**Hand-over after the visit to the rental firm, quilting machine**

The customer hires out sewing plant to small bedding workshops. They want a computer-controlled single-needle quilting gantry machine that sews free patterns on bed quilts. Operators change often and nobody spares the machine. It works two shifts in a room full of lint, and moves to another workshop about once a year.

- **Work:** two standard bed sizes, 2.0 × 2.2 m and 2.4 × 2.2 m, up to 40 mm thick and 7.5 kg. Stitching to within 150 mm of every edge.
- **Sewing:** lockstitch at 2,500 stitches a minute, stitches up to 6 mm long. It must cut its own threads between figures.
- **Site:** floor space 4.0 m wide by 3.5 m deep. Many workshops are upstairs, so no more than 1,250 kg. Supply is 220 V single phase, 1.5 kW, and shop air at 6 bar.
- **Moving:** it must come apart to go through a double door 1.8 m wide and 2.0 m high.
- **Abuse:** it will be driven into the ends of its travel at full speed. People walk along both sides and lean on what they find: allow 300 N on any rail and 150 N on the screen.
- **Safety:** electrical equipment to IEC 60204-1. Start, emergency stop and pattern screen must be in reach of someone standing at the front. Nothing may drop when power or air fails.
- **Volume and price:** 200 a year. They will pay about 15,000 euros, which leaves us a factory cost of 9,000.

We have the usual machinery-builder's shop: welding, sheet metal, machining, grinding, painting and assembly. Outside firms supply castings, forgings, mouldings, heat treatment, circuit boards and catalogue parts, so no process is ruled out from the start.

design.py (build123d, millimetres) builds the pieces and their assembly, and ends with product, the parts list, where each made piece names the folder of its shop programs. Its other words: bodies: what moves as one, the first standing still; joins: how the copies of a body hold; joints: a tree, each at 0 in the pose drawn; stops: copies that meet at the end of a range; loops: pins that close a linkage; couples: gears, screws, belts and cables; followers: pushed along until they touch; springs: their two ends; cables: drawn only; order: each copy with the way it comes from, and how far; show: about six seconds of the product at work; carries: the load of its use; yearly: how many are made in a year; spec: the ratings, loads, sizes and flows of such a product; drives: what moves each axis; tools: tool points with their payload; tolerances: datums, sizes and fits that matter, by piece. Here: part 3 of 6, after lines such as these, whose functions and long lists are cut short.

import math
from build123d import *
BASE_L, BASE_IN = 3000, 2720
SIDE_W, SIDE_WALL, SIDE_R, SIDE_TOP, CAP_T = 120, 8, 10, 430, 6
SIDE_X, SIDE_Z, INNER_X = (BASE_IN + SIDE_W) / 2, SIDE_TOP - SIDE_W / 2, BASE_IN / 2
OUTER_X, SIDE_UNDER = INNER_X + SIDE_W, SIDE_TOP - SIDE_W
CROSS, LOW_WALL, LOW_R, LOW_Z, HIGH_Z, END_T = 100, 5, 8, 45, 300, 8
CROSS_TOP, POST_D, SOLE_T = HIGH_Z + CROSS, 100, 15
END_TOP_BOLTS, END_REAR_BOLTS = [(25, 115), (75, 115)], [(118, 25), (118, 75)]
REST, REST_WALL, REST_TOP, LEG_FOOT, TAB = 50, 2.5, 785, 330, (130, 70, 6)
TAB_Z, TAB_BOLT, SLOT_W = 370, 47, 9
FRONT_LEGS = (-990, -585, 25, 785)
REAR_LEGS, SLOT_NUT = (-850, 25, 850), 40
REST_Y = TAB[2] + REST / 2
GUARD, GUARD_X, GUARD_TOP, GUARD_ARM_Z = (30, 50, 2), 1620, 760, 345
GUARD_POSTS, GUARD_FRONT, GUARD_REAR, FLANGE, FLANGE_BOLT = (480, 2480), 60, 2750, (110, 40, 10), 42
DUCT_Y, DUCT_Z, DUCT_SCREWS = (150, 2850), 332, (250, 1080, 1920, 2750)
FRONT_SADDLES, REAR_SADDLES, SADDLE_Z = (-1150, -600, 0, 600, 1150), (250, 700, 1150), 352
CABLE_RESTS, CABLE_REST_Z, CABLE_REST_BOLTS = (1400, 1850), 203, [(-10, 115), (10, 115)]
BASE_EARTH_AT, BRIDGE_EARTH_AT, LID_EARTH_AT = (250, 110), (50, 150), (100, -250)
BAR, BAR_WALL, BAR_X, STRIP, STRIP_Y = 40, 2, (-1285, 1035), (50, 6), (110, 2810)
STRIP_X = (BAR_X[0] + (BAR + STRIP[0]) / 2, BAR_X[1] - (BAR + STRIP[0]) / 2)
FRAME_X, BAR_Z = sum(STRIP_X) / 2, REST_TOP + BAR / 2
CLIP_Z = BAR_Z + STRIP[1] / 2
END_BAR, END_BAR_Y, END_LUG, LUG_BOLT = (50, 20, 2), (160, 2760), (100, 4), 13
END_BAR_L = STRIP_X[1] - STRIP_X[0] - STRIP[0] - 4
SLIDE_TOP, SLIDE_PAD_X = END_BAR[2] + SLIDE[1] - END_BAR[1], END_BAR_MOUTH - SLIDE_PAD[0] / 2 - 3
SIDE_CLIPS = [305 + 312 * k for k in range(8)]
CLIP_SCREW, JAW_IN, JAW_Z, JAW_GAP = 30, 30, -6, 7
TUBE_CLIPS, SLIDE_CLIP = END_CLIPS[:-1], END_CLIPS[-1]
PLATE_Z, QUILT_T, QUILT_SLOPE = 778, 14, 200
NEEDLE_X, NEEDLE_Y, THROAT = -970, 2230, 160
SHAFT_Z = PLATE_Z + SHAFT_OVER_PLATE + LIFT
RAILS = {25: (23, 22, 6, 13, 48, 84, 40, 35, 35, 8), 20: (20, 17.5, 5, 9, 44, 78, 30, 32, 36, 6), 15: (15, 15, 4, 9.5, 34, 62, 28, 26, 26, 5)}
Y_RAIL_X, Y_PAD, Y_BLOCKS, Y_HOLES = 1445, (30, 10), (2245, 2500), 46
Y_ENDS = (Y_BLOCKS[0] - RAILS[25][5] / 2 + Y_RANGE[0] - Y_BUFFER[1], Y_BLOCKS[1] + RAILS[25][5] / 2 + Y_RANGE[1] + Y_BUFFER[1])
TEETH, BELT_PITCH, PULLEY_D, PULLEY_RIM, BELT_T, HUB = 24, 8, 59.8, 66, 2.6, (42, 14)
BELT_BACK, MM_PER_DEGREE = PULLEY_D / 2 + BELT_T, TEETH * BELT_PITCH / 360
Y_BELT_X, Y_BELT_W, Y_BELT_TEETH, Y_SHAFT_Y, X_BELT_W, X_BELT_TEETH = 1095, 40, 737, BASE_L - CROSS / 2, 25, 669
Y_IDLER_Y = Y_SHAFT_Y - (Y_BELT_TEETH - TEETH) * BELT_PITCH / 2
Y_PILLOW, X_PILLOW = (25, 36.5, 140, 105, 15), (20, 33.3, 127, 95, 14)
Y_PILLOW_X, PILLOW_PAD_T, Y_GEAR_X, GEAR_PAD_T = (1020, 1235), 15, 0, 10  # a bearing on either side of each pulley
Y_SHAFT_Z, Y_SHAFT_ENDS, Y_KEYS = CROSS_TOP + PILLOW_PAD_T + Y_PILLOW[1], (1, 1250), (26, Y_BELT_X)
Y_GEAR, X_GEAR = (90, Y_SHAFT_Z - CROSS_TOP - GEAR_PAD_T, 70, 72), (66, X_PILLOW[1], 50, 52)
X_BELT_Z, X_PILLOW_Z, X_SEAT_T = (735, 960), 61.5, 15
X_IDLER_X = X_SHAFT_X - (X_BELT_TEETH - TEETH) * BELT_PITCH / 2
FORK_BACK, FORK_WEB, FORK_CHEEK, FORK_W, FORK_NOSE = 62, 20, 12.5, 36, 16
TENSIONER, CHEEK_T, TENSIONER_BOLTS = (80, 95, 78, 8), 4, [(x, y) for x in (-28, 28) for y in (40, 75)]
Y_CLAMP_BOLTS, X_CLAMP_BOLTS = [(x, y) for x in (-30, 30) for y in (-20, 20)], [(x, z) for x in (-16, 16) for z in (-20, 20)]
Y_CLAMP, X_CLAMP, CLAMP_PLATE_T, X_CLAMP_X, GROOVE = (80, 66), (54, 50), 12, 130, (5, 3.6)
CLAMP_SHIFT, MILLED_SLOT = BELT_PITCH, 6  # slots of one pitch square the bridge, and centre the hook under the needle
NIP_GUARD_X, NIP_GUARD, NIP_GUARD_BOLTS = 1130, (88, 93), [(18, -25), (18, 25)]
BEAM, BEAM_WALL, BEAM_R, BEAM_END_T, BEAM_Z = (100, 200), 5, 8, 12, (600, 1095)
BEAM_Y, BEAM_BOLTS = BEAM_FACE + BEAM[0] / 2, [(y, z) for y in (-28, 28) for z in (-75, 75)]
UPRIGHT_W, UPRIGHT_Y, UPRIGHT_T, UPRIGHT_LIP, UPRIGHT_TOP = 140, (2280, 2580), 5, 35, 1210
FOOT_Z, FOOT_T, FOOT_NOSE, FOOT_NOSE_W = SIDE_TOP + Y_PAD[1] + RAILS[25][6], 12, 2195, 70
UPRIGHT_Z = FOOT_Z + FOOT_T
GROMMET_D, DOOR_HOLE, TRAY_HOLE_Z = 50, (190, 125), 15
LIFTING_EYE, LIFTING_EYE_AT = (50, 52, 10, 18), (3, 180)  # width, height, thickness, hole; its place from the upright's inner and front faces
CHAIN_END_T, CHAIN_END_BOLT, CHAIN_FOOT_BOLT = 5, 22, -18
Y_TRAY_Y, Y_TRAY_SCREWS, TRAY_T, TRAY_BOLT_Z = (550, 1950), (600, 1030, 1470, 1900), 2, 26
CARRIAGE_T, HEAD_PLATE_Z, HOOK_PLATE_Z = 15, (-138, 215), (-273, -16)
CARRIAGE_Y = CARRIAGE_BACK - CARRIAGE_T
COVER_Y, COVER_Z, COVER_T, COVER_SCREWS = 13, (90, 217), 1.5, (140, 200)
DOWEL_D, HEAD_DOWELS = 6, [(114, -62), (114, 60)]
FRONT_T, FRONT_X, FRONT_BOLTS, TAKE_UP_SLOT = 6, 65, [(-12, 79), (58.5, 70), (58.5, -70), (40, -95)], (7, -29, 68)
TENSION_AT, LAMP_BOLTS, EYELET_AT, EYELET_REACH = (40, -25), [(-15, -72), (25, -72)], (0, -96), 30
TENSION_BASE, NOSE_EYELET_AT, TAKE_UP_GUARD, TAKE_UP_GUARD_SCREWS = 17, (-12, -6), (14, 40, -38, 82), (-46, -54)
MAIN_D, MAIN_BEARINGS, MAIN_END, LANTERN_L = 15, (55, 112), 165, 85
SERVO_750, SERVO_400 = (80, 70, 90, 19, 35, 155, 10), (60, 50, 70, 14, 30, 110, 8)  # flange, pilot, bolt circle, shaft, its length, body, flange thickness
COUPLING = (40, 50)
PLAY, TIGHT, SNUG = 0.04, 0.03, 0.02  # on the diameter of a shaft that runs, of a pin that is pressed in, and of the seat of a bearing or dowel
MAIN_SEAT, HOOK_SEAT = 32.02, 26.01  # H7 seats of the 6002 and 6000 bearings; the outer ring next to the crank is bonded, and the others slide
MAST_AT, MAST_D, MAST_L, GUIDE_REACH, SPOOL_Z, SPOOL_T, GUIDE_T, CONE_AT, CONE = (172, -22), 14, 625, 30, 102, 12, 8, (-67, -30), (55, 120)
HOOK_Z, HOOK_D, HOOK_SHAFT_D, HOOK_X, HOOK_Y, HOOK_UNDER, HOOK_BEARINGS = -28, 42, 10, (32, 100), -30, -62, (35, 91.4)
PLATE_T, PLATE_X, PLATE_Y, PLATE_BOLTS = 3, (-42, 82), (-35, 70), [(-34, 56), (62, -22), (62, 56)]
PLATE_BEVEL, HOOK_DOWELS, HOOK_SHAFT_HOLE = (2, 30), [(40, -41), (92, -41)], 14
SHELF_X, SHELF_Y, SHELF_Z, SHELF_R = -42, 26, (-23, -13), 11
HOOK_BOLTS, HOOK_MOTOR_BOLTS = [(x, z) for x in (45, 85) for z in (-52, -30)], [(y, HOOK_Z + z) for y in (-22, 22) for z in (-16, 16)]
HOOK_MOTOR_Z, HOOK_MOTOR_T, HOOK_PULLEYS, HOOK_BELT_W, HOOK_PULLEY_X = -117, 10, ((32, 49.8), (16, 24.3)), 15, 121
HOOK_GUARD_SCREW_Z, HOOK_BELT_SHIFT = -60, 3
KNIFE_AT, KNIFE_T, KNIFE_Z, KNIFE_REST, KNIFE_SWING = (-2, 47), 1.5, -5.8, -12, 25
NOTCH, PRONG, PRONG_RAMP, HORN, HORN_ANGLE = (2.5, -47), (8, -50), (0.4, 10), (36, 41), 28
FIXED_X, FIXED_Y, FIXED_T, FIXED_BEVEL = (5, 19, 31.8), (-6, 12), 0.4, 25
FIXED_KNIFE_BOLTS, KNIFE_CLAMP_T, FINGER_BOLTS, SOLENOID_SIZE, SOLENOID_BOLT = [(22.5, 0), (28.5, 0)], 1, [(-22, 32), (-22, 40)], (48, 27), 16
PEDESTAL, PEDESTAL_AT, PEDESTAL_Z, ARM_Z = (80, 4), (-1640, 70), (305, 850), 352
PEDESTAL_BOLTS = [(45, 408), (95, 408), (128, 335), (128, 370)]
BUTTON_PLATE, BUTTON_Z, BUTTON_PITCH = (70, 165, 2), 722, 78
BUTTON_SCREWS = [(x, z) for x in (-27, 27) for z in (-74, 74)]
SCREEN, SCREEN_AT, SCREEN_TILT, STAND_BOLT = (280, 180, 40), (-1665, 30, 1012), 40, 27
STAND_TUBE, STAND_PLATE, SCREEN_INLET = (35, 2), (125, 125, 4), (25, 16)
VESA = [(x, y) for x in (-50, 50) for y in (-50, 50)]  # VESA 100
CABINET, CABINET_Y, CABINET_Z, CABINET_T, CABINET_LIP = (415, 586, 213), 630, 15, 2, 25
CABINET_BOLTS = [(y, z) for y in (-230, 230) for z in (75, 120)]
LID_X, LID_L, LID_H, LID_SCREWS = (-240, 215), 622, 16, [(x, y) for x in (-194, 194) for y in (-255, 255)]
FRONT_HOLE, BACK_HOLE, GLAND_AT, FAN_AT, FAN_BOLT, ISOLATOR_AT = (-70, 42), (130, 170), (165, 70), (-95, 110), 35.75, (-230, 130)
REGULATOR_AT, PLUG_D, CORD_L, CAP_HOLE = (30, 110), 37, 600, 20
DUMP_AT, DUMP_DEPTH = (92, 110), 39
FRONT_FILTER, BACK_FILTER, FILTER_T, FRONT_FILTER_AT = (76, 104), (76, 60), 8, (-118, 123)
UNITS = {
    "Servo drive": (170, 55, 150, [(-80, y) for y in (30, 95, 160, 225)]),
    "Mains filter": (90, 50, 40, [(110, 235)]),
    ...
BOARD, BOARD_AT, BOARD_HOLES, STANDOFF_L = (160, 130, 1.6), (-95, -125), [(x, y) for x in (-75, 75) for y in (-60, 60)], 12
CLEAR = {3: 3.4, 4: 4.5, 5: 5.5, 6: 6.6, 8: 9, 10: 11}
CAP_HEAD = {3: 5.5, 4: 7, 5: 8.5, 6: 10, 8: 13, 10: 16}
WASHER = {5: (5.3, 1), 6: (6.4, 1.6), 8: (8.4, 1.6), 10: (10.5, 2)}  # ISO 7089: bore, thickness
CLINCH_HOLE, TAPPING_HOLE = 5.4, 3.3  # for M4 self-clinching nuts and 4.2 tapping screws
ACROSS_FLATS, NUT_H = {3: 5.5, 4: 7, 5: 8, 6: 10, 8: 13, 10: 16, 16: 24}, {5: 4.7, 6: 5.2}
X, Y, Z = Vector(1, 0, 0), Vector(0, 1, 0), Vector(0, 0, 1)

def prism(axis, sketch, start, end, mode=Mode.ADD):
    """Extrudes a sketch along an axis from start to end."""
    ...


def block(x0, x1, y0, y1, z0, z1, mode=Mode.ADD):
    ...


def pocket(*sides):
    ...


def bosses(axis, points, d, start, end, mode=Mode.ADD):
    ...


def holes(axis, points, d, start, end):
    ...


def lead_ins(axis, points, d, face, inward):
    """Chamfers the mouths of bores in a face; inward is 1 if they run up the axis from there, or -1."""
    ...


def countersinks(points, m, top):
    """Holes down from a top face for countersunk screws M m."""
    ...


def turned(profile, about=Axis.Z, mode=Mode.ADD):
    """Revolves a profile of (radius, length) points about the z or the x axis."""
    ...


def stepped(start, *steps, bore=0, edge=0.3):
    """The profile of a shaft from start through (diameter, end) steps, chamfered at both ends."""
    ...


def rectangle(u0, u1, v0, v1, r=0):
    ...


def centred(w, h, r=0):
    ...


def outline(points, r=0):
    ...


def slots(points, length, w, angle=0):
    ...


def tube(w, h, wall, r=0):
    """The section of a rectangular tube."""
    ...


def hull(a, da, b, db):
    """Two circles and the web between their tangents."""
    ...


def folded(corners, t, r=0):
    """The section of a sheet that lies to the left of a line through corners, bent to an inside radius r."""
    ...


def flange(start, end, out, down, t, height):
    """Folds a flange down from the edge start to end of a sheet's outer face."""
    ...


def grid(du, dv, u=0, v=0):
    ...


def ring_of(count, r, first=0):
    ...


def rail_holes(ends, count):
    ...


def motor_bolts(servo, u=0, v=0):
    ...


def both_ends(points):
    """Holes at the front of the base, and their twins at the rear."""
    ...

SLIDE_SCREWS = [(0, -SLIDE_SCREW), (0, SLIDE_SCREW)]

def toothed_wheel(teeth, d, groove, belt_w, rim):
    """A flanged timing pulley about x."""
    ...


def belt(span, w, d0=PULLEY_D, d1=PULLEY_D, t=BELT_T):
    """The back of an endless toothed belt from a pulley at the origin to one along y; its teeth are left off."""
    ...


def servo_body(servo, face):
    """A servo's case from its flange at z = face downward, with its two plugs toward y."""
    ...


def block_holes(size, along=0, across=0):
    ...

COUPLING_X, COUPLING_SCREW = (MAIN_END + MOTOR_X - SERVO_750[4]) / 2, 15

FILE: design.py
def servo_case(servo, m):
    with BuildPart() as part:
        servo_body(servo, 0)
        bosses("z", [(0, 0)], servo[1] - PLAY, 0, 3)
        holes("z", motor_bolts(servo), CLEAR[m], -servo[6], 0)
        holes("z", [(0, 0)], servo[3] + 0.1, -15, 3)
        holes("z", [(0, 0)], servo[0] / 2 + 0.1, 34.95 - servo[5], -14.95)
    return part.part


def servo_rotor(servo):
    with BuildPart() as part:
        turned(stepped(35 - servo[5], (servo[0] / 2, -15), (servo[3], servo[4]), edge=0.5))
    return part.part


def make_needle_motor():
    return servo_case(SERVO_750, 6)


def make_needle_motor_rotor():
    return servo_rotor(SERVO_750)


def make_coupling():
    d, length = COUPLING
    with BuildPart() as part:
        turned(stepped(-length / 2, (d, -5), (d - 4, 5), (d, length / 2), edge=1), Axis.X)
        holes("x", [(0, 0)], MAIN_D, -length / 2, 0)
        holes("x", [(0, 0)], SERVO_750[3], 0, length / 2)
        holes("y", [(-COUPLING_SCREW, 0), (COUPLING_SCREW, 0)], 5, -d, 0)
    return part.part


def make_thread_tensioner():
    """Discs, spring and thumb nut on a stud; its base holds the thread-break sensor and the solenoid that opens the discs."""
    stack = [(12, 0), (6, 0), (13, 2), (13, 3), (5, 4), (13, 5), (13, 6), (6, 8), (6, 17), (10, 17), (10, 27), (8, 29), (0, 29)]
    with BuildPart() as part:
        turned([(0, -5), (2.5, -5), (2.5, 0), (12, 0)] + [(r, TENSION_BASE + z) for r, z in stack])
    return part.part


def make_thread_eyelet():
    with BuildPart() as part:
        turned(stepped(-FRONT_T, (5, 0), (8, EYELET_REACH + 5), edge=0.6))
        holes("y", [(0, EYELET_REACH)], 3, -4, 4)
    return part.part


def make_work_lamp():
    (x0, _), (x1, _) = LAMP_BOLTS
    with BuildPart() as part:
        prism("z", rectangle(x0 - 9, x1 + 9, -12, 12, 5), 0, 14)
        holes("z", [(x0, 0), (x1, 0)], CLEAR[3], 0, 14)
    return part.part


def make_thread_mast():
    with BuildPart() as part:
        bosses("z", [(0, 0)], MAST_D, 0, MAST_L)
        holes("z", [(0, 0)], 8, 0, 22)
        holes("x", [(0, 35)], 4.5, -MAST_D, MAST_D)  # for the bar that tightens it, before tray and guide go on
    return part.part


CONE_FROM_MAST = (CONE_AT[0] - MAST_AT[0], CONE_AT[1] - MAST_AT[1])


def make_spool_tray():
    with BuildPart() as part:
        prism("z", hull((0, 0), 30, CONE_FROM_MAST, 30), 0, SPOOL_T)
        bosses("z", [CONE_FROM_MAST], 70, 0, SPOOL_T)
        holes("z", [(0, 0)], MAST_D + 0.25, 0, SPOOL_T)
        holes("z", [CONE_FROM_MAST], 6, 0, SPOOL_T)
        holes("x", [(0, SPOOL_T / 2)], 6, 0, 15)
    return part.part


def make_thread_guide():
    with BuildPart() as part:
        prism("z", hull((0, 0), 26, (-GUIDE_REACH, 0), 14), 0, GUIDE_T)
        holes("z", [(0, 0)], MAST_D + 0.25, 0, GUIDE_T)
        holes("z", [(-GUIDE_REACH, 0)], 5.5, 0, GUIDE_T)
        holes("x", [(0, GUIDE_T / 2)], 4, 0, 13)
    return part.part


def make_guide_eyelet():
    with BuildPart() as part:
        turned([(1.7, 0), (2.7, 0), (2.7, GUIDE_T), (4, GUIDE_T), (3.6, GUIDE_T + 1), (2.4, GUIDE_T + 1), (1.7, GUIDE_T)])
    return part.part


def make_thread_cone():
    d, h = CONE
    with BuildPart() as part:
        turned([(3.2, 0), (d / 2, 0), (d / 2, 10), (d / 2 - 5, h - 12), (12, h - 6), (10, h), (3.2, h)])
    return part.part


# ---- Hook unit
SOLENOID_BOLTS = [(KNIFE_AT[0], KNIFE_AT[1] + s * SOLENOID_BOLT) for s in (-1, 1)]
HOOK_GUARD_Y, HOOK_GUARD_Z, HOOK_GUARD_ROOM = 36, (HOOK_MOTOR_Z - 35, -5), 1


def make_hook_housing():
    (x0, x1), top = HOOK_X, -PLATE_T
    with BuildPart() as part:
        block(x0, x1, HOOK_Y, PLATE_Y[1], HOOK_UNDER, top)
        block(x0, x1, PLATE_Y[1], CARRIAGE_Y, HOOK_UNDER, HOOK_PLATE_Z[1])
        block(SHELF_X, x0, SHELF_Y, PLATE_Y[1], *SHELF_Z)
        with BuildSketch() as corner:
            add(rectangle(x0 - SHELF_R, x0, PLATE_Y[1], PLATE_Y[1] + SHELF_R))
            with Locations((x0 - SHELF_R, PLATE_Y[1] + SHELF_R)):
                Circle(SHELF_R, mode=Mode.SUBTRACT)
        prism("z", corner.sketch, SHELF_Z[0], HOOK_PLATE_Z[1])
        block(SHELF_X, SHELF_X + 16, PLATE_Y[1] - 24, PLATE_Y[1], SHELF_Z[1], top)
        fillet(part.edges().filter_by(Axis.Z).sort_by_distance((x0, SHELF_Y, sum(SHELF_Z) / 2))[0], SHELF_R)
        holes("x", [(0, HOOK_Z)], 20, x0, HOOK_BEARINGS[0])
        holes("x", [(0, HOOK_Z)], HOOK_SEAT, HOOK_BEARINGS[0], x1)
        lead_ins("x", [(0, HOOK_Z)], HOOK_SEAT, x1, -1)
        holes("x", HOOK_MOTOR_BOLTS, 5, x1, x1 - 15)
        holes("y", HOOK_BOLTS, 6, CARRIAGE_Y, CARRIAGE_Y - 16)
        holes("y", HOOK_DOWELS, DOWEL_D + SNUG, CARRIAGE_Y, CARRIAGE_Y - 12)
        lead_ins("y", HOOK_DOWELS, DOWEL_D + SNUG, CARRIAGE_Y, -1)
        holes("z", PLATE_BOLTS, 3, top, top - 11)
        holes("z", FINGER_BOLTS, 3, *SHELF_Z)
        holes("z", SOLENOID_BOLTS, CLEAR[3], *SHELF_Z)
        holes("z", [KNIFE_AT], 9, *SHELF_Z)
    return part.part


PLATE_R = 12


def make_needle_plate():
    """Its rim is bevelled, so that the quilt slides up onto it."""
    drop, angle = PLATE_BEVEL
    with BuildPart() as part:
        rim = rectangle(*PLATE_X, *PLATE_Y, PLATE_R)
        prism("z", rim, -PLATE_T, -drop)
        extrude(Pos(0, 0, -drop) * rim, drop, taper=90 - angle)
        holes("z", [(0, 0)], 3.2, -PLATE_T, 0)
        holes("z", [KNIFE_AT], 7, -PLATE_T, 0)
        holes("z", FIXED_KNIFE_BOLTS, 3, -PLATE_T, 0)
        countersinks(PLATE_BOLTS, 3, 0)
    return part.part


def make_hook_shaft():
    d, (b0, b1) = HOOK_SHAFT_D, HOOK_BEARINGS
    with BuildPart() as part:
        turned(stepped(19, (d - PLAY, b0 - 2), (d + 0.01, b0 + 8), (13, b1), (d + 0.01, b1 + 10), (d - PLAY, HOOK_PULLEY_X + 10), edge=0.5), Axis.X)
    return part.part


HOOK_SCREW_X = 24.5


def make_rotary_hook():
    """The turning cup; its point passes the needle's scarf."""
    r = HOOK_D / 2
    with BuildPart() as part:
        turned([(r - 2.9, 0.8), (r, 0.8), (r, 16), (10, 19), (10, 30), (HOOK_SHAFT_D / 2, 30), (HOOK_SHAFT_D / 2, 15), (r - 2.9, 15)], Axis.X)
        prism("z", outline([(0, 3), (0.8, 3), (3, 0), (5, -12), (11, -2), (11, 14), (0, 20)]), -r, -8, Mode.SUBTRACT)
        for turn in (0, 120, 240):
            with Locations(Rot(turn, 0, 0) * Pos(HOOK_SCREW_X, 0, 7)):
                Cylinder(2, 8, mode=Mode.SUBTRACT)
    return part.part


def make_bobbin_basket():
    """The wall of its needle slot is the needle guard: it keeps the needle off the hook's point."""
    r = HOOK_D / 2 - 3
    with BuildPart() as part:
        turned([(0, -10), (1.5, -10), (1.5, 4), (r - 4, 4), (r - 4, -11), (r, -11), (r, 14.9), (0, 14.9)], Axis.X)
        prism("y", outline([(-2, 5), (0.7, 5), (0.7, r - 2), (2, r), (-2, r)]), -2.5, 2.5, Mode.SUBTRACT)
        pocket(-11, -6, -2.2, 2.2, r - 4.5, r)
    return part.part


def make_bobbin_case():
    with BuildPart() as part:
        turned(stepped(-13, (HOOK_D - 14, 4), bore=3, edge=1), Axis.X)
        pocket(-2, 2, -2.5, 2.5, 5, HOOK_D)
    return part.part


def make_basket_finger():
    x = FINGER_BOLTS[0][0]
    with BuildPart() as part:
        prism("z", outline([(x - 4, -1.8), (-6.5, -1.8), (-6.5, 1.8), (-14, 1.8), (x + 4, 8), (x + 4, 44), (x - 4, 44)], 1), SHELF_Z[1], SHELF_Z[1] + 2)
        holes("z", FINGER_BOLTS, CLEAR[3], SHELF_Z[1], SHELF_Z[1] + 2)
    return part.part


def make_moving_knife():
    """Drawn from its pivot toward -y. The notch gathers both threads; the horn lies under the fixed edge all the time, and the prong has a ramp."""
    (x, y), (drop, angle) = PRONG, PRONG_RAMP
    with BuildSketch() as face:
        Circle(HORN[1])
        Circle(HORN[0], mode=Mode.SUBTRACT)
        add(outline([(0, 0), (0, y), (-y * math.tan(math.radians(HORN_ANGLE)), y)]), mode=Mode.INTERSECT)
        add(hull((0, 0), 13, (-0.5, -HORN[1]), 7))
        add(outline([(-4, -HORN[1]), (-4, y - 2), (x, y - 1), PRONG, NOTCH, (x + 1.5, 2 - HORN[1])]))
        with BuildSketch(mode=Mode.SUBTRACT):
            Circle(3.05)
            add(centred(4.6, 7), mode=Mode.INTERSECT)
    with BuildPart() as part:
        prism("z", face.sketch, 0, KNIFE_T)
        prism("y", outline([(x, KNIFE_T - drop), (x, KNIFE_T), (x - drop / math.tan(math.radians(angle)), KNIFE_T)]), y - 4, NOTCH[1], Mode.SUBTRACT)
    return part.part


FIXED_EDGE_Z = KNIFE_Z + KNIFE_T + PLATE_T


def make_fixed_knife():
    """A thin leaf under the needle plate, bent down so that only its edge bears on the moving knife, with about 4 N."""
    edge, knee, root = FIXED_X
    fall, rise = (FIXED_EDGE_Z + FIXED_T) / (knee - edge), math.tan(math.radians(FIXED_BEVEL))
    with BuildPart() as part:
        prism("y", folded([(root, 0), (knee, 0), (edge - 1, fall * (knee - edge + 1))], FIXED_T, 4 * FIXED_T), *FIXED_Y)
        prism("y", outline([(edge - 2, FIXED_EDGE_Z - 2 * rise), (edge + 2, FIXED_EDGE_Z + 2 * rise), (edge - 2, 0)]), *FIXED_Y, Mode.SUBTRACT)
        holes("z", FIXED_KNIFE_BOLTS, CLEAR[3], -FIXED_T, 0)
    return part.part


def make_knife_clamp():
    with BuildPart() as part:
        prism("z", rectangle(FIXED_X[1] + 0.5, FIXED_X[2], FIXED_Y[0], -FIXED_Y[0], 1), 0, KNIFE_CLAMP_T)
        holes("z", FIXED_KNIFE_BOLTS, CLEAR[3], 0, KNIFE_CLAMP_T)
    return part.part


def make_trimmer_solenoid():
    with BuildPart() as part:
        turned(stepped(-SOLENOID_SIZE[1], (SOLENOID_SIZE[0], 0), edge=1))
        holes("z", [(0, 0)], 8.05, -6, 0)
        holes("z", [(0, 0)], 16.05, -18.05, -5.95)
        holes("z", [(0, -SOLENOID_BOLT), (0, SOLENOID_BOLT)], 3, -8, 0)
    return part.part


def make_solenoid_rotor():
    seat = KNIFE_Z - SHELF_Z[0]
    with BuildPart() as part:
        turned(stepped(-18, (16, -6), (8, seat), (6, seat + KNIFE_T - 0.1), edge=0.2))
        for s in (-1, 1):
            pocket(s * 2.25, s * 4, -4, 4, seat, seat + KNIFE_T)
        holes("z", [(0, 0)], 3, seat + KNIFE_T, seat - 7)
    return part.part


def make_hook_motor_plate():
    through = (HOOK_X[1], HOOK_X[1] + HOOK_MOTOR_T)
    with BuildPart() as part:
        prism("x", rectangle(-HOOK_GUARD_Y, HOOK_GUARD_Y, *HOOK_GUARD_Z, 4), *through)
        holes("x", [(0, HOOK_Z)], HOOK_SHAFT_HOLE, *through)
        holes("x", [(0, HOOK_MOTOR_Z)], SERVO_400[1], *through)
        lead_ins("x", [(0, HOOK_MOTOR_Z)], SERVO_400[1], through[0], 1)
        prism("x", slots(HOOK_MOTOR_BOLTS, HOOK_BELT_SHIFT, MILLED_SLOT, 90), *through, Mode.SUBTRACT)  # to tension the belt
        holes("x", motor_bolts(SERVO_400, 0, HOOK_MOTOR_Z), 5, *through)
        holes("y", [(sum(through) / 2, HOOK_GUARD_SCREW_Z)], 4, -HOOK_GUARD_Y, 10 - HOOK_GUARD_Y)
        holes("y", [(sum(through) / 2, HOOK_GUARD_SCREW_Z)], 4, HOOK_GUARD_Y, HOOK_GUARD_Y - 10)
    return part.part


def make_hook_belt_guard():
    """A pan over the motor plate, shut on all four sides; the quilt slides over its top."""
    t, x = COVER_T, HOOK_PULLEY_X + 18
    y, (z0, z1), depth = HOOK_GUARD_Y - t, (HOOK_GUARD_Z[0] - HOOK_GUARD_ROOM + t, HOOK_GUARD_Z[1] - t), x - HOOK_X[1] - 0.5
    with BuildPart() as part:
        block(x - t, x, -y, y, z0, z1)
        for s, z in ((-1, z0), (1, z1)):
            flange((x, s * y, z0 + t), (x, s * y, z1 - t), Y * s, -X, t, depth)
            flange((x, t - y, z), (x, y - t, z), Z * s, -X, t, depth)
        holes("y", [(HOOK_X[1] + HOOK_MOTOR_T / 2, HOOK_GUARD_SCREW_Z)], CLEAR[4], -HOOK_GUARD_Y - t, HOOK_GUARD_Y + t)
    return part.part


def make_hook_motor():
    return servo_case(SERVO_400, 5)


def make_hook_motor_rotor():
    return servo_rotor(SERVO_400)


def hook_pulley(teeth, d, bore):
    with BuildPart() as part:
        toothed_wheel(teeth, d, 3, HOOK_BELT_W, d + 5)
        holes("x", [(0, 0)], bore, -HOOK_BELT_W, HOOK_BELT_W)
        holes("y", [(0, 0)], 4, -d, 0)
    return part.part


def make_motor_pulley():
    return hook_pulley(*HOOK_PULLEYS[0], SERVO_400[3])


def make_hook_pulley():
    return hook_pulley(*HOOK_PULLEYS[1], HOOK_SHAFT_D)


def make_hook_belt():
    return belt(HOOK_Z - HOOK_MOTOR_Z, HOOK_BELT_W, HOOK_PULLEYS[0][1], HOOK_PULLEYS[1][1], 1.6)


# ---- Pedestal and cabinet
def make_pedestal_post():
    w, z0 = PEDESTAL[0], PEDESTAL_Z[0]
    with BuildPart() as part:
        prism("z", tube(w, w, SIDE_WALL, SIDE_R), 0, PEDESTAL_Z[1] - z0)
        prism("y", Pos(0, BUTTON_Z - z0) * centred(44, 124, 6), -w / 2, 0, Mode.SUBTRACT)
        holes("y", [(x, BUTTON_Z - z0 + z) for x, z in BUTTON_SCREWS], 4, -w / 2, 0)
        holes("y", [(0, 108)], 20, -w / 2, 0)
        holes("y", [(0, 22)], 12.5, -w / 2, 0)
        holes("y", [(-GUARD_X - PEDESTAL_AT[0], GUARD_TOP - GUARD[1] / 2 + s * FLANGE_BOLT - z0) for s in (-1, 1)], 8, 0, w / 2)
    return part.part


def make_pedestal_arm():
    w, wall = PEDESTAL
    with BuildPart() as part:
        prism("x", tube(w, w, wall), 0, -OUTER_X - END_T - PEDESTAL_AT[0] - w / 2)
        holes("z", [(50, 0)], 5.5, -w / 2, 0)  # vent
    return part.part

def make_pedestal_flange():
    with BuildPart() as part:
        prism("x", rectangle(24, 143, PEDESTAL_Z[0], 423, 5), 0, END_T)
        holes("x", PEDESTAL_BOLTS, CLEAR[8], 0, END_T)
    return part.part


def make_pedestal_cap():
    with BuildPart() as part:
        prism("z", centred(PEDESTAL[0], PEDESTAL[0], SIDE_R), 0, UPRIGHT_T)
        holes("z", [(0, 0)], CAP_HOLE, 0, UPRIGHT_T)
        holes("z", ring_of(3, STAND_BOLT, -90), 4, 0, UPRIGHT_T)
    return part.part


def make_button_plate():
    w, h, t = BUTTON_PLATE
    with BuildPart() as part:
        prism("z", centred(w, h, 4), 0, t)
        holes("z", [(0, s * BUTTON_PITCH / 2) for s in (-1, 0, 1)], 22.3, 0, t)  # 22 mm panel buttons to IEC 60947-5-1
        holes("z", BUTTON_SCREWS, CLEAR[4], 0, t)
    return part.part


def make_button_rim():
    w, h, t = BUTTON_PLATE
    with BuildPart() as part:
        prism("z", centred(w, h, 4), 0, t)
        prism("z", centred(w - 10, h - 10), 0, t, Mode.SUBTRACT)
        for x, y in BUTTON_SCREWS:
            prism("z", Pos(x, y) * centred(12, 12, 4), 0, t)
        holes("z", BUTTON_SCREWS, CLEAR[4], 0, t)
    return part.part


def push_button(d, h):
    with BuildPart() as part:
        turned([(0, -14), (10.5, -14), (11, -13.5), (11, 0), (15, 0), (15, 5), (d / 2, 6), (d / 2, h - 2), (d / 2 - 3, h), (0, h)])
    return part.part


def make_start_button():
    return push_button(28, 11)


def make_stop_button():
    return push_button(32, 18)


def make_reset_button():
    return push_button(28, 11)


def make_isolator_knob():
    with BuildPart() as part:
        add(push_button(40, 10))
        prism("z", centred(10, 36, 4), 10, 26)
    return part.part


def make_contact_block():
    with BuildPart() as part:
        prism("z", centred(30, 32, 3), 0, 40)
        holes("z", [(0, 0)], 22, 0, 15)
    return part.part


def make_isolator_switch():
    with BuildPart() as part:
        prism("z", centred(48, 48, 4), 0, 55)
        holes("z", [(0, 0)], 22, 0, 15)
    return part.part


DISPLAY, DISPLAY_Y, KEYS_Y = (214, 118), 14, -68


def make_screen_housing():
    w, h, t = SCREEN
    with BuildPart() as part:
        prism("z", centred(w, h, 10), -t, 0)
        chamfer(part.faces().sort_by(Axis.Z)[-1].edges(), 5)
        prism("z", Pos(0, DISPLAY_Y) * centred(DISPLAY[0] + 3, DISPLAY[1] + 3, 3.5), -5, 0, Mode.SUBTRACT)
        prism("z", Pos(0, KEYS_Y) * centred(w - 40, 24, 6), -3, 0, Mode.SUBTRACT)
        holes("z", VESA, 4, -t, 9 - t)
        holes("z", [SCREEN_INLET], 20, -t, 20 - t)
    return part.part


def make_screen_display():
    with BuildPart() as part:
        prism("z", Pos(0, DISPLAY_Y) * centred(*DISPLAY, 2), -5, -2)
    return part.part


def make_screen_key():
    with BuildPart() as part:
        prism("z", centred(17, 15, 2), -3, 2)
    return part.part


SCREEN_PLACE = Pos(SCREEN_AT) * Rot(SCREEN_TILT, 0, 0)
STAND_PLACE = Pos(*PEDESTAL_AT, PEDESTAL_Z[1] + UPRIGHT_T)


STAND_TOP = STAND_PLACE.inverse() * SCREEN_PLACE * Pos(0, 0, -SCREEN[2] - STAND_PLATE[2])


def make_stand_foot():
    with BuildPart() as part:
        bosses("z", [(0, 0)], 70, 0, UPRIGHT_T)
        holes("z", [(0, 0)], CAP_HOLE + 6, 0, UPRIGHT_T)
        holes("z", ring_of(3, STAND_BOLT, -90), CLEAR[4], 0, UPRIGHT_T)
    return part.part


def make_stand_tube():
    d, wall = STAND_TUBE
    with BuildPart() as part:
        turned([(d / 2 - wall, UPRIGHT_T), (d / 2, UPRIGHT_T), (d / 2, 200), (d / 2 - wall, 200)])
        split(bisect_by=Plane(STAND_TOP), keep=Keep.BOTTOM)
    return part.part


def make_stand_plate():
    w, h, t = STAND_PLATE
    with BuildPart() as part:
        prism("z", centred(w, h, 6), 0, t)
        holes("z", VESA, CLEAR[4], 0, t)
        holes("z", [SCREEN_INLET], 20, 0, t)
    return part.part


def unit_screws(name):
    length, _, _, places = UNITS[name]
    return [(x + s * (length / 2 + 6), y) for x, y in places for s in (-1, 1)]


EARTH_AT, LUG_T, LUG_REACH, LOCK_T = (20, -200), 0.8, 20, 0.6


def make_cabinet_body():
    """Floor and side walls, drawn from the middle of the underside."""
    (w, length, h), t = CABINET, CABINET_T
    with BuildPart() as part:
        prism("y", folded([(CABINET_LIP - w / 2, h), (-w / 2, h), (-w / 2, 0), (w / 2, 0), (w / 2, h), (w / 2 - CABINET_LIP, h)], t), -length / 2, length / 2)
        holes("x", [(y, z - CABINET_Z) for y, z in CABINET_BOLTS], CLEAR[8], w / 2 - t, w / 2)
        holes("x", [ISOLATOR_AT], 22.3, -w / 2, t - w / 2)
        holes("z", LID_SCREWS, CLINCH_HOLE, h - t, h)
        holes("z", [p for name in UNITS for p in unit_screws(name)], CLINCH_HOLE, 0, t)
        holes("z", [EARTH_AT], 5, 0, t)
        holes("z", [(BOARD_AT[0] + x, BOARD_AT[1] + y) for x, y in BOARD_HOLES], 4.2, 0, t)
    return part.part


def cabinet_end():
    w, _, h = CABINET
    prism("y", rectangle(-w / 2, w / 2, 0, h, 2 * CABINET_T), 0, CABINET_T)


def make_cabinet_front():
    with BuildPart() as part:
        cabinet_end()
        prism("y", slots([(-118, 57 + 22 * k) for k in range(1, 6)], 58, 7), 0, CABINET_T, Mode.SUBTRACT)
        holes("y", [FRONT_HOLE], GROMMET_D, 0, CABINET_T)
    return part.part


REGULATOR_BOLTS = [(REGULATOR_AT[0] + s * 28, REGULATOR_AT[1] + 12) for s in (-1, 1)]
FAN_BOLTS = grid(2 * FAN_BOLT, 2 * FAN_BOLT, *FAN_AT)
DUMP_BOLTS = [(DUMP_AT[0] + s * 9, DUMP_AT[1] + 10) for s in (-1, 1)]


def make_cabinet_back():
    with BuildPart() as part:
        cabinet_end()
        prism("y", slots([(FAN_AT[0], FAN_AT[1] + 11 * k) for k in range(-2, 3)], 56, 7), 0, CABINET_T, Mode.SUBTRACT)
        holes("y", FAN_BOLTS + REGULATOR_BOLTS + DUMP_BOLTS, CLINCH_HOLE, 0, CABINET_T)
        holes("y", [BACK_HOLE], GROMMET_D, 0, CABINET_T)
        holes("y", [GLAND_AT], 16.3, 0, CABINET_T)
    return part.part


def make_cabinet_lid():
    t = CABINET_T
    x0, x1, y = LID_X[0] + 2 * t, LID_X[1] - 2 * t, LID_L / 2 - 2 * t
    with BuildPart() as part:
        block(x0, x1, -y, y, 0, t)
        for x, s in ((x0, -1), (x1, 1)):
            flange((x, t - y, t), (x, y - t, t), X * s, -Z, t, LID_H)
            flange((x0 + t, s * y, t), (x1 - t, s * y, t), Y * s, -Z, t, LID_H)
        holes("z", LID_SCREWS, CLEAR[4], 0, t)
        holes("z", [LID_EARTH_AT], 5, 0, t)
    return part.part


def unit(name):
    """A bought electrical unit with two lugs, and a row of terminals on top at either end."""
    length, w, h, _ = UNITS[name]
    with BuildPart() as part:
        prism("z", centred(length, w, 2), 0, h - 8)
        prism("z", centred(length + 24, 16, 3), 0, 3)
        holes("z", [(s * (length / 2 + 6), 0) for s in (-1, 1)], CLEAR[4], 0, 3)
        for s in (-1, 1):
            block(s * (length / 2 - 24), s * (length / 2 - 6), 3 - w / 2, w / 2 - 3, h - 8, h)
    return part.part


def make_servo_drive():
    return unit("Servo drive")


def make_mains_filter():
    return unit("Mains filter")


def make_circuit_breaker():
    return unit("Circuit breaker")


def make_contactor():
    return unit("Contactor")


def make_safety_relay():
    return unit("Safety relay")


def make_power_supply():
    return unit("Power supply")


def make_terminal_strip():
    return unit("Terminal strip")


def make_earth_lug():
    with BuildPart() as part:
        prism("z", hull((0, 0), 10, (LUG_REACH - 9, 0), 4), 0, LUG_T)
        bosses("x", [(0, 2.6)], 5, LUG_REACH - 11, LUG_REACH)
        holes("z", [(0, 0)], 5.3, 0, LUG_T)
    return part.part


def make_earth_lock_washer():
    with BuildPart() as part:
        bosses("z", [(0, 0)], 10, 0, LOCK_T)
        holes("z", [(0, 0)], 5.3, 0, LOCK_T)
        holes("z", ring_of(10, 5), 1.6, 0, LOCK_T)
    return part.part


def make_mains_plug():
    with BuildPart() as part:
        turned([(0, 0), (7, 0), (8, 20), (PLUG_D / 2, 34), (PLUG_D / 2, 60), (0, 60)], Axis.X)
        bosses("x", ring_of(3, 10, 90), 4.8, 60, 79)
    return part.part


def make_control_board():
    with BuildPart() as part:
        prism("z", centred(*BOARD[:2]), 0, BOARD[2])
        holes("z", BOARD_HOLES, 3.2, 0, BOARD[2])
    return part.part


def make_fan():
    with BuildPart() as part:
        prism("z", centred(80, 80, 4), 0, 25)
        holes("z", [(0, 0)], 76, 0, 25)
        holes("z", grid(2 * FAN_BOLT, 2 * FAN_BOLT), CLEAR[4], 0, 25)
        bosses("z", [(0, 0)], 34, 0, 23)
        with PolarLocations(27, 4):
            Box(24, 4, 3, align=(Align.CENTER, Align.CENTER, Align.MIN))
    return part.part


def filter_mat(size):
    """A mat in its snap frame, which sticks to the cabinet over the air slots."""
    with BuildPart() as part:
        prism("z", centred(*size, 4), 0, FILTER_T)
    return part.part


def make_front_filter():
    return filter_mat(FRONT_FILTER)


def make_back_filter():
    return filter_mat(BACK_FILTER)


def make_air_regulator():
    with BuildPart() as part:
        prism("y", rectangle(-35, 35, 0, 20, 3), 0, 3)
        prism("y", centred(40, 40, 4), 0, 44)
        bosses("z", [(0, 24)], 34, -80, 55)
        bosses("x", [(24, 0)], 12, -45, -20)  # the plug for the shop's air hose
        holes("y", [(x - REGULATOR_AT[0], z - REGULATOR_AT[1]) for x, z in REGULATOR_BOLTS], CLEAR[4], 0, 3)
    return part.part


def make_dump_valve():
    with BuildPart() as part:
        block(-15, 15, 0, DUMP_DEPTH, -15, 16)
        prism("z", rectangle(-11, 11, 10, DUMP_DEPTH - 1, 3), -50, -15)
        holes("y", [(x - DUMP_AT[0], z - DUMP_AT[1]) for x, z in DUMP_BOLTS], CLEAR[4], 0, DUMP_DEPTH)
    return part.part


def grommet(t, d=GROMMET_D, lip=2):
    r = d / 2
    with BuildPart() as part:
        turned([(r - 3, -2), (r + lip, -2), (r + lip, 0), (r, 0), (r, t), (r + 2, t), (r + 2, t + 2), (r - 3, t + 2)])
    return part.part


def make_grommet():
    return grommet(CABINET_T)


def make_wall_grommet():
    return grommet(UPRIGHT_T)


def make_cap_grommet():
    return grommet(UPRIGHT_T, CAP_HOLE, 0.8)


# ---- Catalogue fasteners
def hexagon(across):
    with BuildSketch() as face:
        RegularPolygon(across / 2, 6, major_radius=False)
    return face.sketch


def make_fastener(name):
    """A screw, nut, washer or pin by its catalogue name."""
    kind, size = name.split()
    d, length = ([float(v) for v in size.lstrip("M").split("x")] + [0])[:2]
    r, tip = d / 2, min(0.12 * d, 0.6)
    shank = [(0, -length), (r - tip, -length), (r, tip - length)]
    with BuildPart() as part:
        if kind == "ISO4762":
            turned(shank + [(r, 0), (CAP_HEAD[d] / 2, 0), (CAP_HEAD[d] / 2, 0.9 * d), (CAP_HEAD[d] / 2 - 0.1 * d, d), (0, d)])
            prism("z", hexagon(0.8 * d), 0.45 * d, d, Mode.SUBTRACT)
        elif kind == "ISO7380":
            turned(shank + [(r, 0), (0.95 * d, 0), (0.95 * d, 0.1 * d), (0.8 * d, 0.33 * d), (0.45 * d, 0.55 * d), (0, 0.55 * d)])
            prism("z", hexagon(0.6 * d), 0.22 * d, d, Mode.SUBTRACT)
        elif kind == "ISO10642":
            turned(shank + [(r, -0.62 * d), (1.12 * d, 0), (0, 0)])
            prism("z", hexagon(0.6 * d), -0.44 * d, 0, Mode.SUBTRACT)
        elif kind == "ISO4026":
            turned(shank + [(r, 0), (0, 0)])
            prism("z", hexagon(0.5 * d), -0.39 * d, 0, Mode.SUBTRACT)
        elif kind == "ISO4017":
            turned(shank + [(r, 0), (0, 0)])
            prism("z", hexagon(ACROSS_FLATS[d]), 0, 0.64 * d)
        elif kind in ("ISO4032", "ISO4035"):
            prism("z", hexagon(ACROSS_FLATS[d]), 0, NUT_H[d] if kind == "ISO4032" else 0.5 * d)
            holes("z", [(0, 0)], d, 0, d)
        elif kind == "ISO7089":
            bosses("z", [(0, 0)], 2 * d, 0, WASHER[d][1])
            holes("z", [(0, 0)], WASHER[d][0], 0, d)
        elif kind == "TAPPING":
            turned([(0, -length), (0.4, -length), (r, 0.8 * d - length), (r, 0), (4, 0), (4, 2), (2.6, 3.4), (0, 3.4)])
            for sides in ((4, 0.8), (0.8, 4)):
                prism("z", centred(*sides), 1.4, d, Mode.SUBTRACT)
        elif kind == "CLINCH":
            turned([(r, -0.9), (CLINCH_HOLE / 2, -0.9), (CLINCH_HOLE / 2, 0), (3.95, 0), (3.95, 2), (r, 2)])
        elif kind in ("ISO2338", "STUD"):
            turned(stepped(0, (d, length), edge=tip))
        elif kind == "STANDOFF":
            turned([(r, 0), (2.1, 0), (2.1, length), (r, length)])
        elif kind == "FOOT":
            turned([(0, 0), (r, 0), (0.84 * r, -length), (0, -length)])
        else:  # cable gland
            turned([(4.5, -8), (r, -8), (r, 0), (9.5, 0), (9.5, 3.5), (7.6, 3.5), (7.6, 5.5), (10.6, 5.5), (10.6, 20), (7.6, 25), (4.5, 25)])
            prism("z", hexagon(19), 0, 3.5)
            holes("z", [(0, 0)], 9, 0, 3.5)
    return part.part


# ---- The parts list: what each piece is, and where its copies stand on which body
PIECES, AT, BODIES = {}, {}, {"base": []}
STEEL, SHEET, ALU, C45, ALLOY, CASE = "mild steel S235", "steel DC01", "aluminium 6061-T6", "steel C45", "alloy steel 42CrMo4", "case-hardening steel 16MnCr5"
WHITE, RED, GREY, BLACK = "#e6e8dc paint", "#c8261c paint", "#b4b7b2 paint", "#1c1c1e paint"
HEAD, HOOK = Pos(NEEDLE_X, NEEDLE_Y, SHAFT_Z), Pos(NEEDLE_X, NEEDLE_Y, PLATE_Z)
CAB, TURN = Pos(-OUTER_X - CABINET[0] / 2, CABINET_Y, CABINET_Z), Pos(0, BASE_L) * Rot(0, 0, 180)
SIDES = (-1, 1)


def enter(name, entry, places):
    PIECES[name], AT[name] = entry, []
    for body, spots in places.items():
        for spot in spots if isinstance(spots, list) else [spots]:
            AT[name].append(spot)
            BODIES.setdefault(body, []).append(f"{name}-{len(AT[name])}")


def made(name, material, finish, **places):
    enter(name, {"folder": name.lower().replace(" ", "_").replace("-", "_"), "material": material, "finish": finish}, places)


def bought(name, what, material, finish, more=None, **places):
    enter(name, {"bought": what, "material": material, "finish": finish, **(more or {})}, places)


def screws(name, size, **places):
    enter(name, {"bought": size}, places)


def on(origin, z, x=None):
    return Plane(origin=origin, x_dir=x, z_dir=z).location


def heads(way, points, level, frame=Pos()):
    """Places for screws whose heads look along way, at the points of a hole pattern."""
    spots = [(level, u, v) if way.X else (u, level, v) if way.Y else (u, v, level) for u, v in points]
    return [frame * on(p, way) for p in spots]


def each(frames, spots):
    return [frame * spot for frame in frames for spot in spots]


def washered(spots, m):
    return each(spots, [Pos(0, 0, WASHER[m][1])])


def thread(d, start, end, male=False, pitch=None):
    pitch = pitch or {3: 0.5, 4: 0.7, 5: 0.8, 6: 1, 10: 1.5, 16: 2}[d]
    return {"male": male, "d": d, "pitch": pitch, "from": list(start), "to": list(end)}


def stud(d, z0, z1, pitch=None):
    return {"threads": [thread(d, (0, 0, z0), (0, 0, z1), True, pitch)]}


def block_data(size, grams):
    m, h, depth = RAILS[size][2], RAILS[size][6], RAILS[size][9]
    return {"grams": grams, "threads": [thread(m, (x, y, h), (x, y, h - depth)) for x, y in block_holes(size)]}


def chain_end_data(size):
    return {"threads": [thread(4, (CHAIN_END_BOLT, s * size[0] / 4, CHAIN_END_T), (CHAIN_END_BOLT, s * size[0] / 4, 0.2)) for s in SIDES]}


# Base
CORNERS = [(s * SIDE_X, y) for s in SIDES for y in (POST_D / 2, BASE_L - POST_D / 2)]
made("Left side beam", STEEL, WHITE, base=Pos(-SIDE_X, 0, SIDE_Z))
made("Right side beam", STEEL, WHITE, base=Pos(SIDE_X, 0, SIDE_Z))
made("Left sill", STEEL, WHITE, base=Pos(-SIDE_X, 0, LOW_Z + CROSS / 2))
made("Right sill", STEEL, WHITE, base=Pos(SIDE_X, 0, LOW_Z + CROSS / 2))
made("Post", STEEL, WHITE, base=[Pos(x, y, LOW_Z) * Rot(0, 0, 180 * (x > 0)) for x, y in CORNERS])
made("Strut", STEEL, WHITE, base=[Pos(s * SIDE_X, BASE_L / 2, LOW_Z + CROSS) for s in SIDES])
made("Side cap", STEEL, WHITE, base=[on((s * SIDE_X, y, SIDE_Z), Y, X) for s in SIDES for y in (0, BASE_L - CAP_T)])
made("Sole plate", STEEL, WHITE, base=[Pos(x, y, LOW_Z - SOLE_T) for x, y in CORNERS])
made("Y rail pad", STEEL, WHITE, base=[Pos(s * Y_RAIL_X, 0, SIDE_TOP + Y_PAD[1] / 2) for s in SIDES])
bought("Levelling foot", "levelling foot 80, M16 x 70, nitrile pad", STEEL, "black rubber", stud(16, 18, 90), base=[Pos(x, y) for x, y in CORNERS])
screws("Foot lock nut", "ISO4035 M16", base=heads(-Z, CORNERS, LOW_Z - SOLE_T))
made("Lower cross member", STEEL, WHITE, base=[Pos(0, y, LOW_Z + CROSS / 2) for y in (CROSS / 2, Y_SHAFT_Y)])
made("Front cross member", STEEL, WHITE, base=Pos(0, CROSS / 2, HIGH_Z + CROSS / 2))
made("Rear cross member", STEEL, WHITE, base=Pos(0, Y_SHAFT_Y, HIGH_Z + CROSS / 2))
made("Cross end plate", STEEL, WHITE, base=each([Pos(), TURN], [on((x, 0, z), X, Y) for z in (LOW_Z, HIGH_Z) for x in (-INNER_X, INNER_X - END_T)]))
END_BOLTS = both_ends([(y, at + z) for at in (LOW_Z, HIGH_Z) for y, z in END_TOP_BOLTS + END_REAR_BOLTS])
screws("Cross member bolt", "ISO4762 M8x16", base=[p for s in SIDES for p in heads(-X * s, END_BOLTS, s * (INNER_X - END_T))])

# Rests and guards
REST_Z, LEGS = REST_TOP - REST / 2, [(x, -1) for x in FRONT_LEGS] + [(x, 1) for x in REAR_LEGS]
REST_PLACES = [Pos(0, y, REST_Z) for y in (-REST_Y, BASE_L + REST_Y)]
made("Left rest bar", STEEL, WHITE, base=REST_PLACES)
made("Right rest bar", STEEL, WHITE, base=REST_PLACES)
made("Rear rest bar", STEEL, WHITE, base=REST_PLACES[1])
made("Rest leg", STEEL, WHITE, base=[Pos(x, BASE_L / 2 + s * (BASE_L / 2 + REST_Y), LEG_FOOT) for x, s in LEGS])
made("Rest tab", STEEL, WHITE, base=[on((x, BASE_L * (s > 0), TAB_Z), Y * s, X) for x, s in LEGS])
TAB_SPOTS = each(AT["Rest tab"], heads(Z, [(-TAB_BOLT, 0), (TAB_BOLT, 0)], TAB[2]))
screws("Rest washer", "ISO7089 M8", base=TAB_SPOTS)
screws("Rest bolt", "ISO4762 M8x16", base=washered(TAB_SPOTS, 8))
GUARD_Z, GUARD_SPOTS = GUARD_TOP - GUARD[1] / 2, [(-1, GUARD_POSTS[1])] + [(1, y) for y in GUARD_POSTS]
PEDESTAL_BACK = PEDESTAL_AT[1] + PEDESTAL[0] / 2
made("Left guard rail", STEEL, RED, base=Pos(-GUARD_X, PEDESTAL_BACK + FLANGE[2], GUARD_Z))
made("Right guard rail", STEEL, RED, base=Pos(GUARD_X, GUARD_FRONT, GUARD_Z))
made("Guard post", STEEL, RED, base=[Pos(s * GUARD_X, y, GUARD_ARM_Z + GUARD[0] / 2) for s, y in GUARD_SPOTS])
made("Guard arm", STEEL, RED, base=[on((s * (OUTER_X + FLANGE[2]), y, GUARD_ARM_Z), Z, X * s) for s, y in GUARD_SPOTS])
made("Guard flange", STEEL, RED, base=[on((s * OUTER_X, y, GUARD_ARM_Z), X * s, Y) for s, y in GUARD_SPOTS] + [on((-GUARD_X, PEDESTAL_BACK, GUARD_Z), Y, Z)])
screws("Guard bolt", "ISO4762 M8x20", base=each(AT["Guard flange"], heads(Z, [(-FLANGE_BOLT, 0), (FLANGE_BOLT, 0)], FLANGE[2])))
bought("Cable duct", "slotted wiring duct 40 x 26", "PVC", "#5a1a16 plastic", base=Pos(INNER_X, 0, DUCT_Z))
screws("Duct screw", "ISO7380 M5x10", base=heads(-X, [(y, DUCT_Z) for y in DUCT_SCREWS], INNER_X - 2))
bought("Cable saddle", "nylon saddle for two cables to 10 mm", "PA6", "white plastic",
       base=[Pos(x, CROSS, SADDLE_Z) for x in FRONT_SADDLES] + [on((x, BASE_L - CROSS, SADDLE_Z), Z, -X) for x in REAR_SADDLES])
screws("Saddle screw", "ISO7380 M5x10", base=each(AT["Cable saddle"], heads(Y, [(0, 0)], 2)))
made("Cable rest", SHEET, GREY, base=[Pos(-OUTER_X, y) for y in CABLE_RESTS])
screws("Cable rest screw", "ISO7380 M5x10", base=each(AT["Cable rest"], heads(-X, CABLE_REST_BOLTS, -TRAY_T)))

# Cloth frame
made("Side bar", STEEL, WHITE, base=[Pos(x, 0, BAR_Z) for x in BAR_X])
made("Clip strip", STEEL, WHITE, base=[Pos(x, 0, BAR_Z) for x in STRIP_X])
BAR_BOLTS = [(x, y) for x in BAR_X for y in (-REST_Y, BASE_L + REST_Y)]
made("Slot nut", STEEL, "zinc steel", base=[Pos(x, y, REST_TOP - REST_WALL - SLOT_NUT) for x, y in BAR_BOLTS])
screws("Side bar bolt", "ISO4762 M8x25", base=heads(Z, BAR_BOLTS, REST_TOP + BAR_WALL))
END_BARS, DARK = [Pos(FRAME_X, y, CLIP_Z) for y in END_BAR_Y], "#6c716c paint"
made("End bar", STEEL, DARK, base=each(END_BARS, [Pos(0, 0, -END_BAR[1] / 2)]))
made("End bar pad", STEEL, DARK, base=each(END_BARS, [Pos(SLIDE_PAD_X, 0)]))
made("End bar slide", STEEL, DARK, base=each(END_BARS, [Pos(0, 0, SLIDE_TOP)]))
made("Slide riser", STEEL, DARK, base=each(AT["End bar slide"], [Pos(END_BAR_L / 2, 0)]))
made("Clip spacer", STEEL, DARK, base=each(AT["End bar slide"], [Pos(SLIDE_CLIP, 0)]))
screws("Slide screw", "ISO4762 M6x16", base=each(AT["End bar pad"], heads(Z, SLIDE_SCREWS, SLIDE_TOP + 16)))
made("End bar lug", STEEL, DARK, base=[Pos(x, y, CLIP_Z) * Rot(0, 0, turn) for y in END_BAR_Y for x, turn in zip(STRIP_X, (0, 180))])
screws("Lug screw", "ISO4762 M6x10", base=each(AT["End bar lug"], heads(Z, [(0, -LUG_BOLT), (0, LUG_BOLT)], END_LUG[1])))
ON_STRIPS = [Pos(x, y, CLIP_Z) * Rot(0, 0, turn) for x, turn in zip(STRIP_X, (0, 180)) for y in SIDE_CLIPS]
ON_END_BARS, ON_SLIDES = ([bar * Pos(x, 0) * Rot(0, 0, turn) for bar, turn in zip(END_BARS, (90, -90)) for x in some] for some in (TUBE_CLIPS, [SLIDE_CLIP]))
CLIPS, CLIP_HEADS = ON_STRIPS + ON_END_BARS + ON_SLIDES, heads(Z, [(0, -CLIP_SCREW), (0, CLIP_SCREW)], 3)
bought("Clip base", "quilting frame spring clip, 44 wide", "PA6", "white plastic", base=CLIPS)
bought("Clip lever", "quilting frame spring clip, 44 wide", "PA6", "white plastic", base=CLIPS)
screws("Side clip screw", "ISO7380 M4x8", base=each(ON_STRIPS, CLIP_HEADS))
screws("End clip screw", "TAPPING 4.2x9.5", base=each(ON_END_BARS, CLIP_HEADS))
screws("Slide clip screw", "ISO7380 M4x20", base=each(ON_SLIDES, CLIP_HEADS))
bought("Quilt", "quilt 2.2 x 2.55 m", "fabric", "#e4e2d4 fabric", {"prop": True, "grams": 7500}, base=Pos(FRAME_X, sum(END_BAR_Y) / 2, PLATE_Z + 1))

# Y axis
Y_GUIDE, X_GUIDE, Z_GUIDE = (f"profile rail HGR{size} with HGH{size}CA blocks" for size in (25, 20, 15))
Y_SEAT = SIDE_TOP + Y_PAD[1]
bought("Y rail", Y_GUIDE, C45, "steel", base=[on((s * Y_RAIL_X, sum(Y_ENDS) / 2, Y_SEAT), Z, Y) for s in SIDES])
screws("Y rail screw", "ISO4762 M6x20", base=each(AT["Y rail"], heads(Z, [(x, 0) for x in rail_holes((0, 0), Y_HOLES)], RAILS[25][3])))
bought("Y block", Y_GUIDE, C45, "steel", block_data(25, 510), bridge=[on((s * Y_RAIL_X, y, Y_SEAT), Z, Y) for s in SIDES for y in Y_BLOCKS])
made("Pillow pad", STEEL, WHITE, base=[Pos(s * x, Y_SHAFT_Y, CROSS_TOP) for x in Y_PILLOW_X for s in SIDES])
made("Gearbox pad", STEEL, WHITE, base=Pos(Y_GEAR_X, Y_SHAFT_Y, CROSS_TOP))
Y_SHAFT = Pos(0, Y_SHAFT_Y, Y_SHAFT_Z)
Y_MOTOR = "AC servo gear motor 750 W, 22 N m at 300 rpm, with absolute encoder and 10:1 right-angle planetary gearbox, hollow shaft 25"
X_MOTOR = "AC servo gear motor 400 W, 11.5 N m at 300 rpm, with absolute encoder and 10:1 right-angle planetary gearbox, hollow shaft 20"
made("Cross shaft", C45, "steel", y_shaft=[Y_SHAFT * Rot(0, 0, turn) for turn in (180, 0)])
bought("Y key", "parallel key DIN 6885 A 8x7x32", C45, "steel", y_shaft=each(AT["Cross shaft"], [Pos(x, 0) for x in Y_KEYS]))
# Both gearboxes are shimmed to the line of their pillow blocks; the shims are left out
bought("Y gear motor", Y_MOTOR, ALU, BLACK, {"grams": 6200}, base=AT["Gearbox pad"][0] * Pos(0, 0, GEAR_PAD_T))
bought("Y gear output", Y_MOTOR, C45, "steel", {"grams": 600}, y_shaft=Y_SHAFT * Pos(Y_GEAR_X, 0))
screws("Y gearbox screw", "ISO4762 M6x80", base=each(AT["Y gear motor"], heads(Z, grid(Y_GEAR[2], Y_GEAR[2]), Y_GEAR[3])))


def insert_data(d):
    return {"threads": [thread(6, (15, 0, d / 2 + 6.5), (15, 0, d / 2))]}


def pulley_data(belt_w, d):
    x = belt_w / 2 + 3 + HUB[1] / 2
    return {"threads": [thread(6, (x, HUB[0] / 2, 0), (x, d / 2, 0))]}


bought("Y pillow block", "pillow block bearing UCP205", "cast iron", "#2f5a3c paint", base=each(AT["Pillow pad"], [Pos(0, 0, PILLOW_PAD_T)]))
bought("Y bearing insert", "pillow block bearing UCP205", C45, "steel", insert_data(Y_PILLOW[0]), y_shaft=[Y_SHAFT * on((s * x, 0, 0), Z, -X * s) for x in Y_PILLOW_X for s in SIDES])
bought("Y pulley", "timing pulley HTD 8M 24 teeth for 40 mm belt, bore 25", ALU, "aluminium", pulley_data(Y_BELT_W, Y_PILLOW[0]), y_shaft=[Y_SHAFT * on((s * Y_BELT_X, 0, 0), Z, -X * s) for s in SIDES])
bought("Y belt", f"endless steel-cord toothed belt HTD 8M, {Y_BELT_TEETH} teeth, 40 mm wide, one of a matched pair", "TPU", "white plastic", base=[Pos(s * Y_BELT_X, Y_IDLER_Y, Y_SHAFT_Z) for s in SIDES])
made("Tensioner bracket", STEEL, WHITE, base=[Pos(s * Y_BELT_X, 0, CROSS_TOP) for s in SIDES])
made("Tensioner cheek", STEEL, WHITE, base=each(AT["Tensioner bracket"], [Pos(x, 0) for x in (-TENSIONER[0] / 2 - CHEEK_T, TENSIONER[0] / 2)]))
screws("Tensioner screw", "ISO4762 M8x16", base=each(AT["Tensioner bracket"], heads(Z, TENSIONER_BOLTS, TENSIONER[3])))
Y_IDLERS, X_IDLERS = AT["Y belt"], [on((X_IDLER_X, BEAM_Y, z), Y * s, Z * s) for z, s in zip(X_BELT_Z, (1, -1))]
made("Y idler fork", ALU, "aluminium", base=Y_IDLERS)
bought("Y idler hub", "idler pulley HTD 8M 24 teeth for 40 mm belt, with ball bearings", C45, "steel", base=Y_IDLERS)
bought("Y idler", "idler pulley HTD 8M 24 teeth for 40 mm belt, with ball bearings", ALU, "aluminium", left_idler=Y_IDLERS[0], right_idler=Y_IDLERS[1])
screws("Y idler axle, thread lock", "ISO4762 M10x75", base=each(Y_IDLERS, heads(X, [(0, 0)], Y_BELT_W / 2 + 5 + FORK_CHEEK)))
Y_PULL, X_PULL = -Y_IDLER_Y, -INNER_X - UPRIGHT_T - X_IDLER_X
screws("Tension bolt", "ISO4017 M10x50", base=each(Y_IDLERS, heads(-Y, [(0, 0)], Y_PULL)), bridge=each(X_IDLERS, heads(-Y, [(0, 0)], X_PULL)))
screws("Tension nut", "ISO4035 M10", base=each(Y_IDLERS, heads(Y, [(0, 0)], Y_PULL + TENSIONER[3])), bridge=each(X_IDLERS, heads(Y, [(0, 0)], X_PULL + UPRIGHT_T)))
screws("Fork lock nut", "ISO4035 M10", base=each(Y_IDLERS, heads(-Y, [(0, 0)], -FORK_BACK)), bridge=each(X_IDLERS, heads(-Y, [(0, 0)], -FORK_BACK)))
made("Y clamp pad", STEEL, WHITE, bridge=[Pos(s * Y_BELT_X, BEAM_Y, Y_SHAFT_Z + BELT_BACK) for s in SIDES])
made("Y clamp plate", ALU, "aluminium", bridge=AT["Y clamp pad"])
screws("Y clamp washer", "ISO7089 M6", bridge=each(AT["Y clamp plate"], heads(-Z, Y_CLAMP_BOLTS, -CLAMP_PLATE_T)))
screws("Y clamp screw", "ISO4762 M6x25", bridge=washered(AT["Y clamp washer"], 6))
made("Nip guard", SHEET, WHITE, base=[on((s * NIP_GUARD_X, Y_SHAFT_Y, CROSS_TOP), Z, X * s) for s in SIDES])
screws("Nip guard screw", "ISO7380 M5x10", base=each(AT["Nip guard"], heads(Z, NIP_GUARD_BOLTS, TRAY_T)))

# Bridge
UPRIGHTS = [Pos(s * INNER_X, UPRIGHT_Y[0], UPRIGHT_Z) for s in SIDES]
FEET = [Pos(s * Y_RAIL_X, UPRIGHT_Y[0], FOOT_Z) for s in SIDES]
BEAMS = [Pos(0, BEAM_Y, z) for z in BEAM_Z]
made("Left upright", STEEL, WHITE, bridge=UPRIGHTS[0])
made("Right upright", STEEL, WHITE, bridge=UPRIGHTS[1])
made("Left upright foot", STEEL, WHITE, bridge=FEET[0])
made("Right upright foot", STEEL, WHITE, bridge=FEET[1])
made("Upright cap", STEEL, WHITE, bridge=[on((s * INNER_X, UPRIGHT_Y[0], UPRIGHT_TOP - CAP_T * (s > 0)), Z * s, X * s) for s in SIDES])
made("Lifting eye", STEEL, WHITE, bridge=[on((s * (INNER_X + LIFTING_EYE_AT[0]), UPRIGHT_Y[0] + LIFTING_EYE_AT[1], UPRIGHT_TOP), Z, X * s) for s in SIDES])
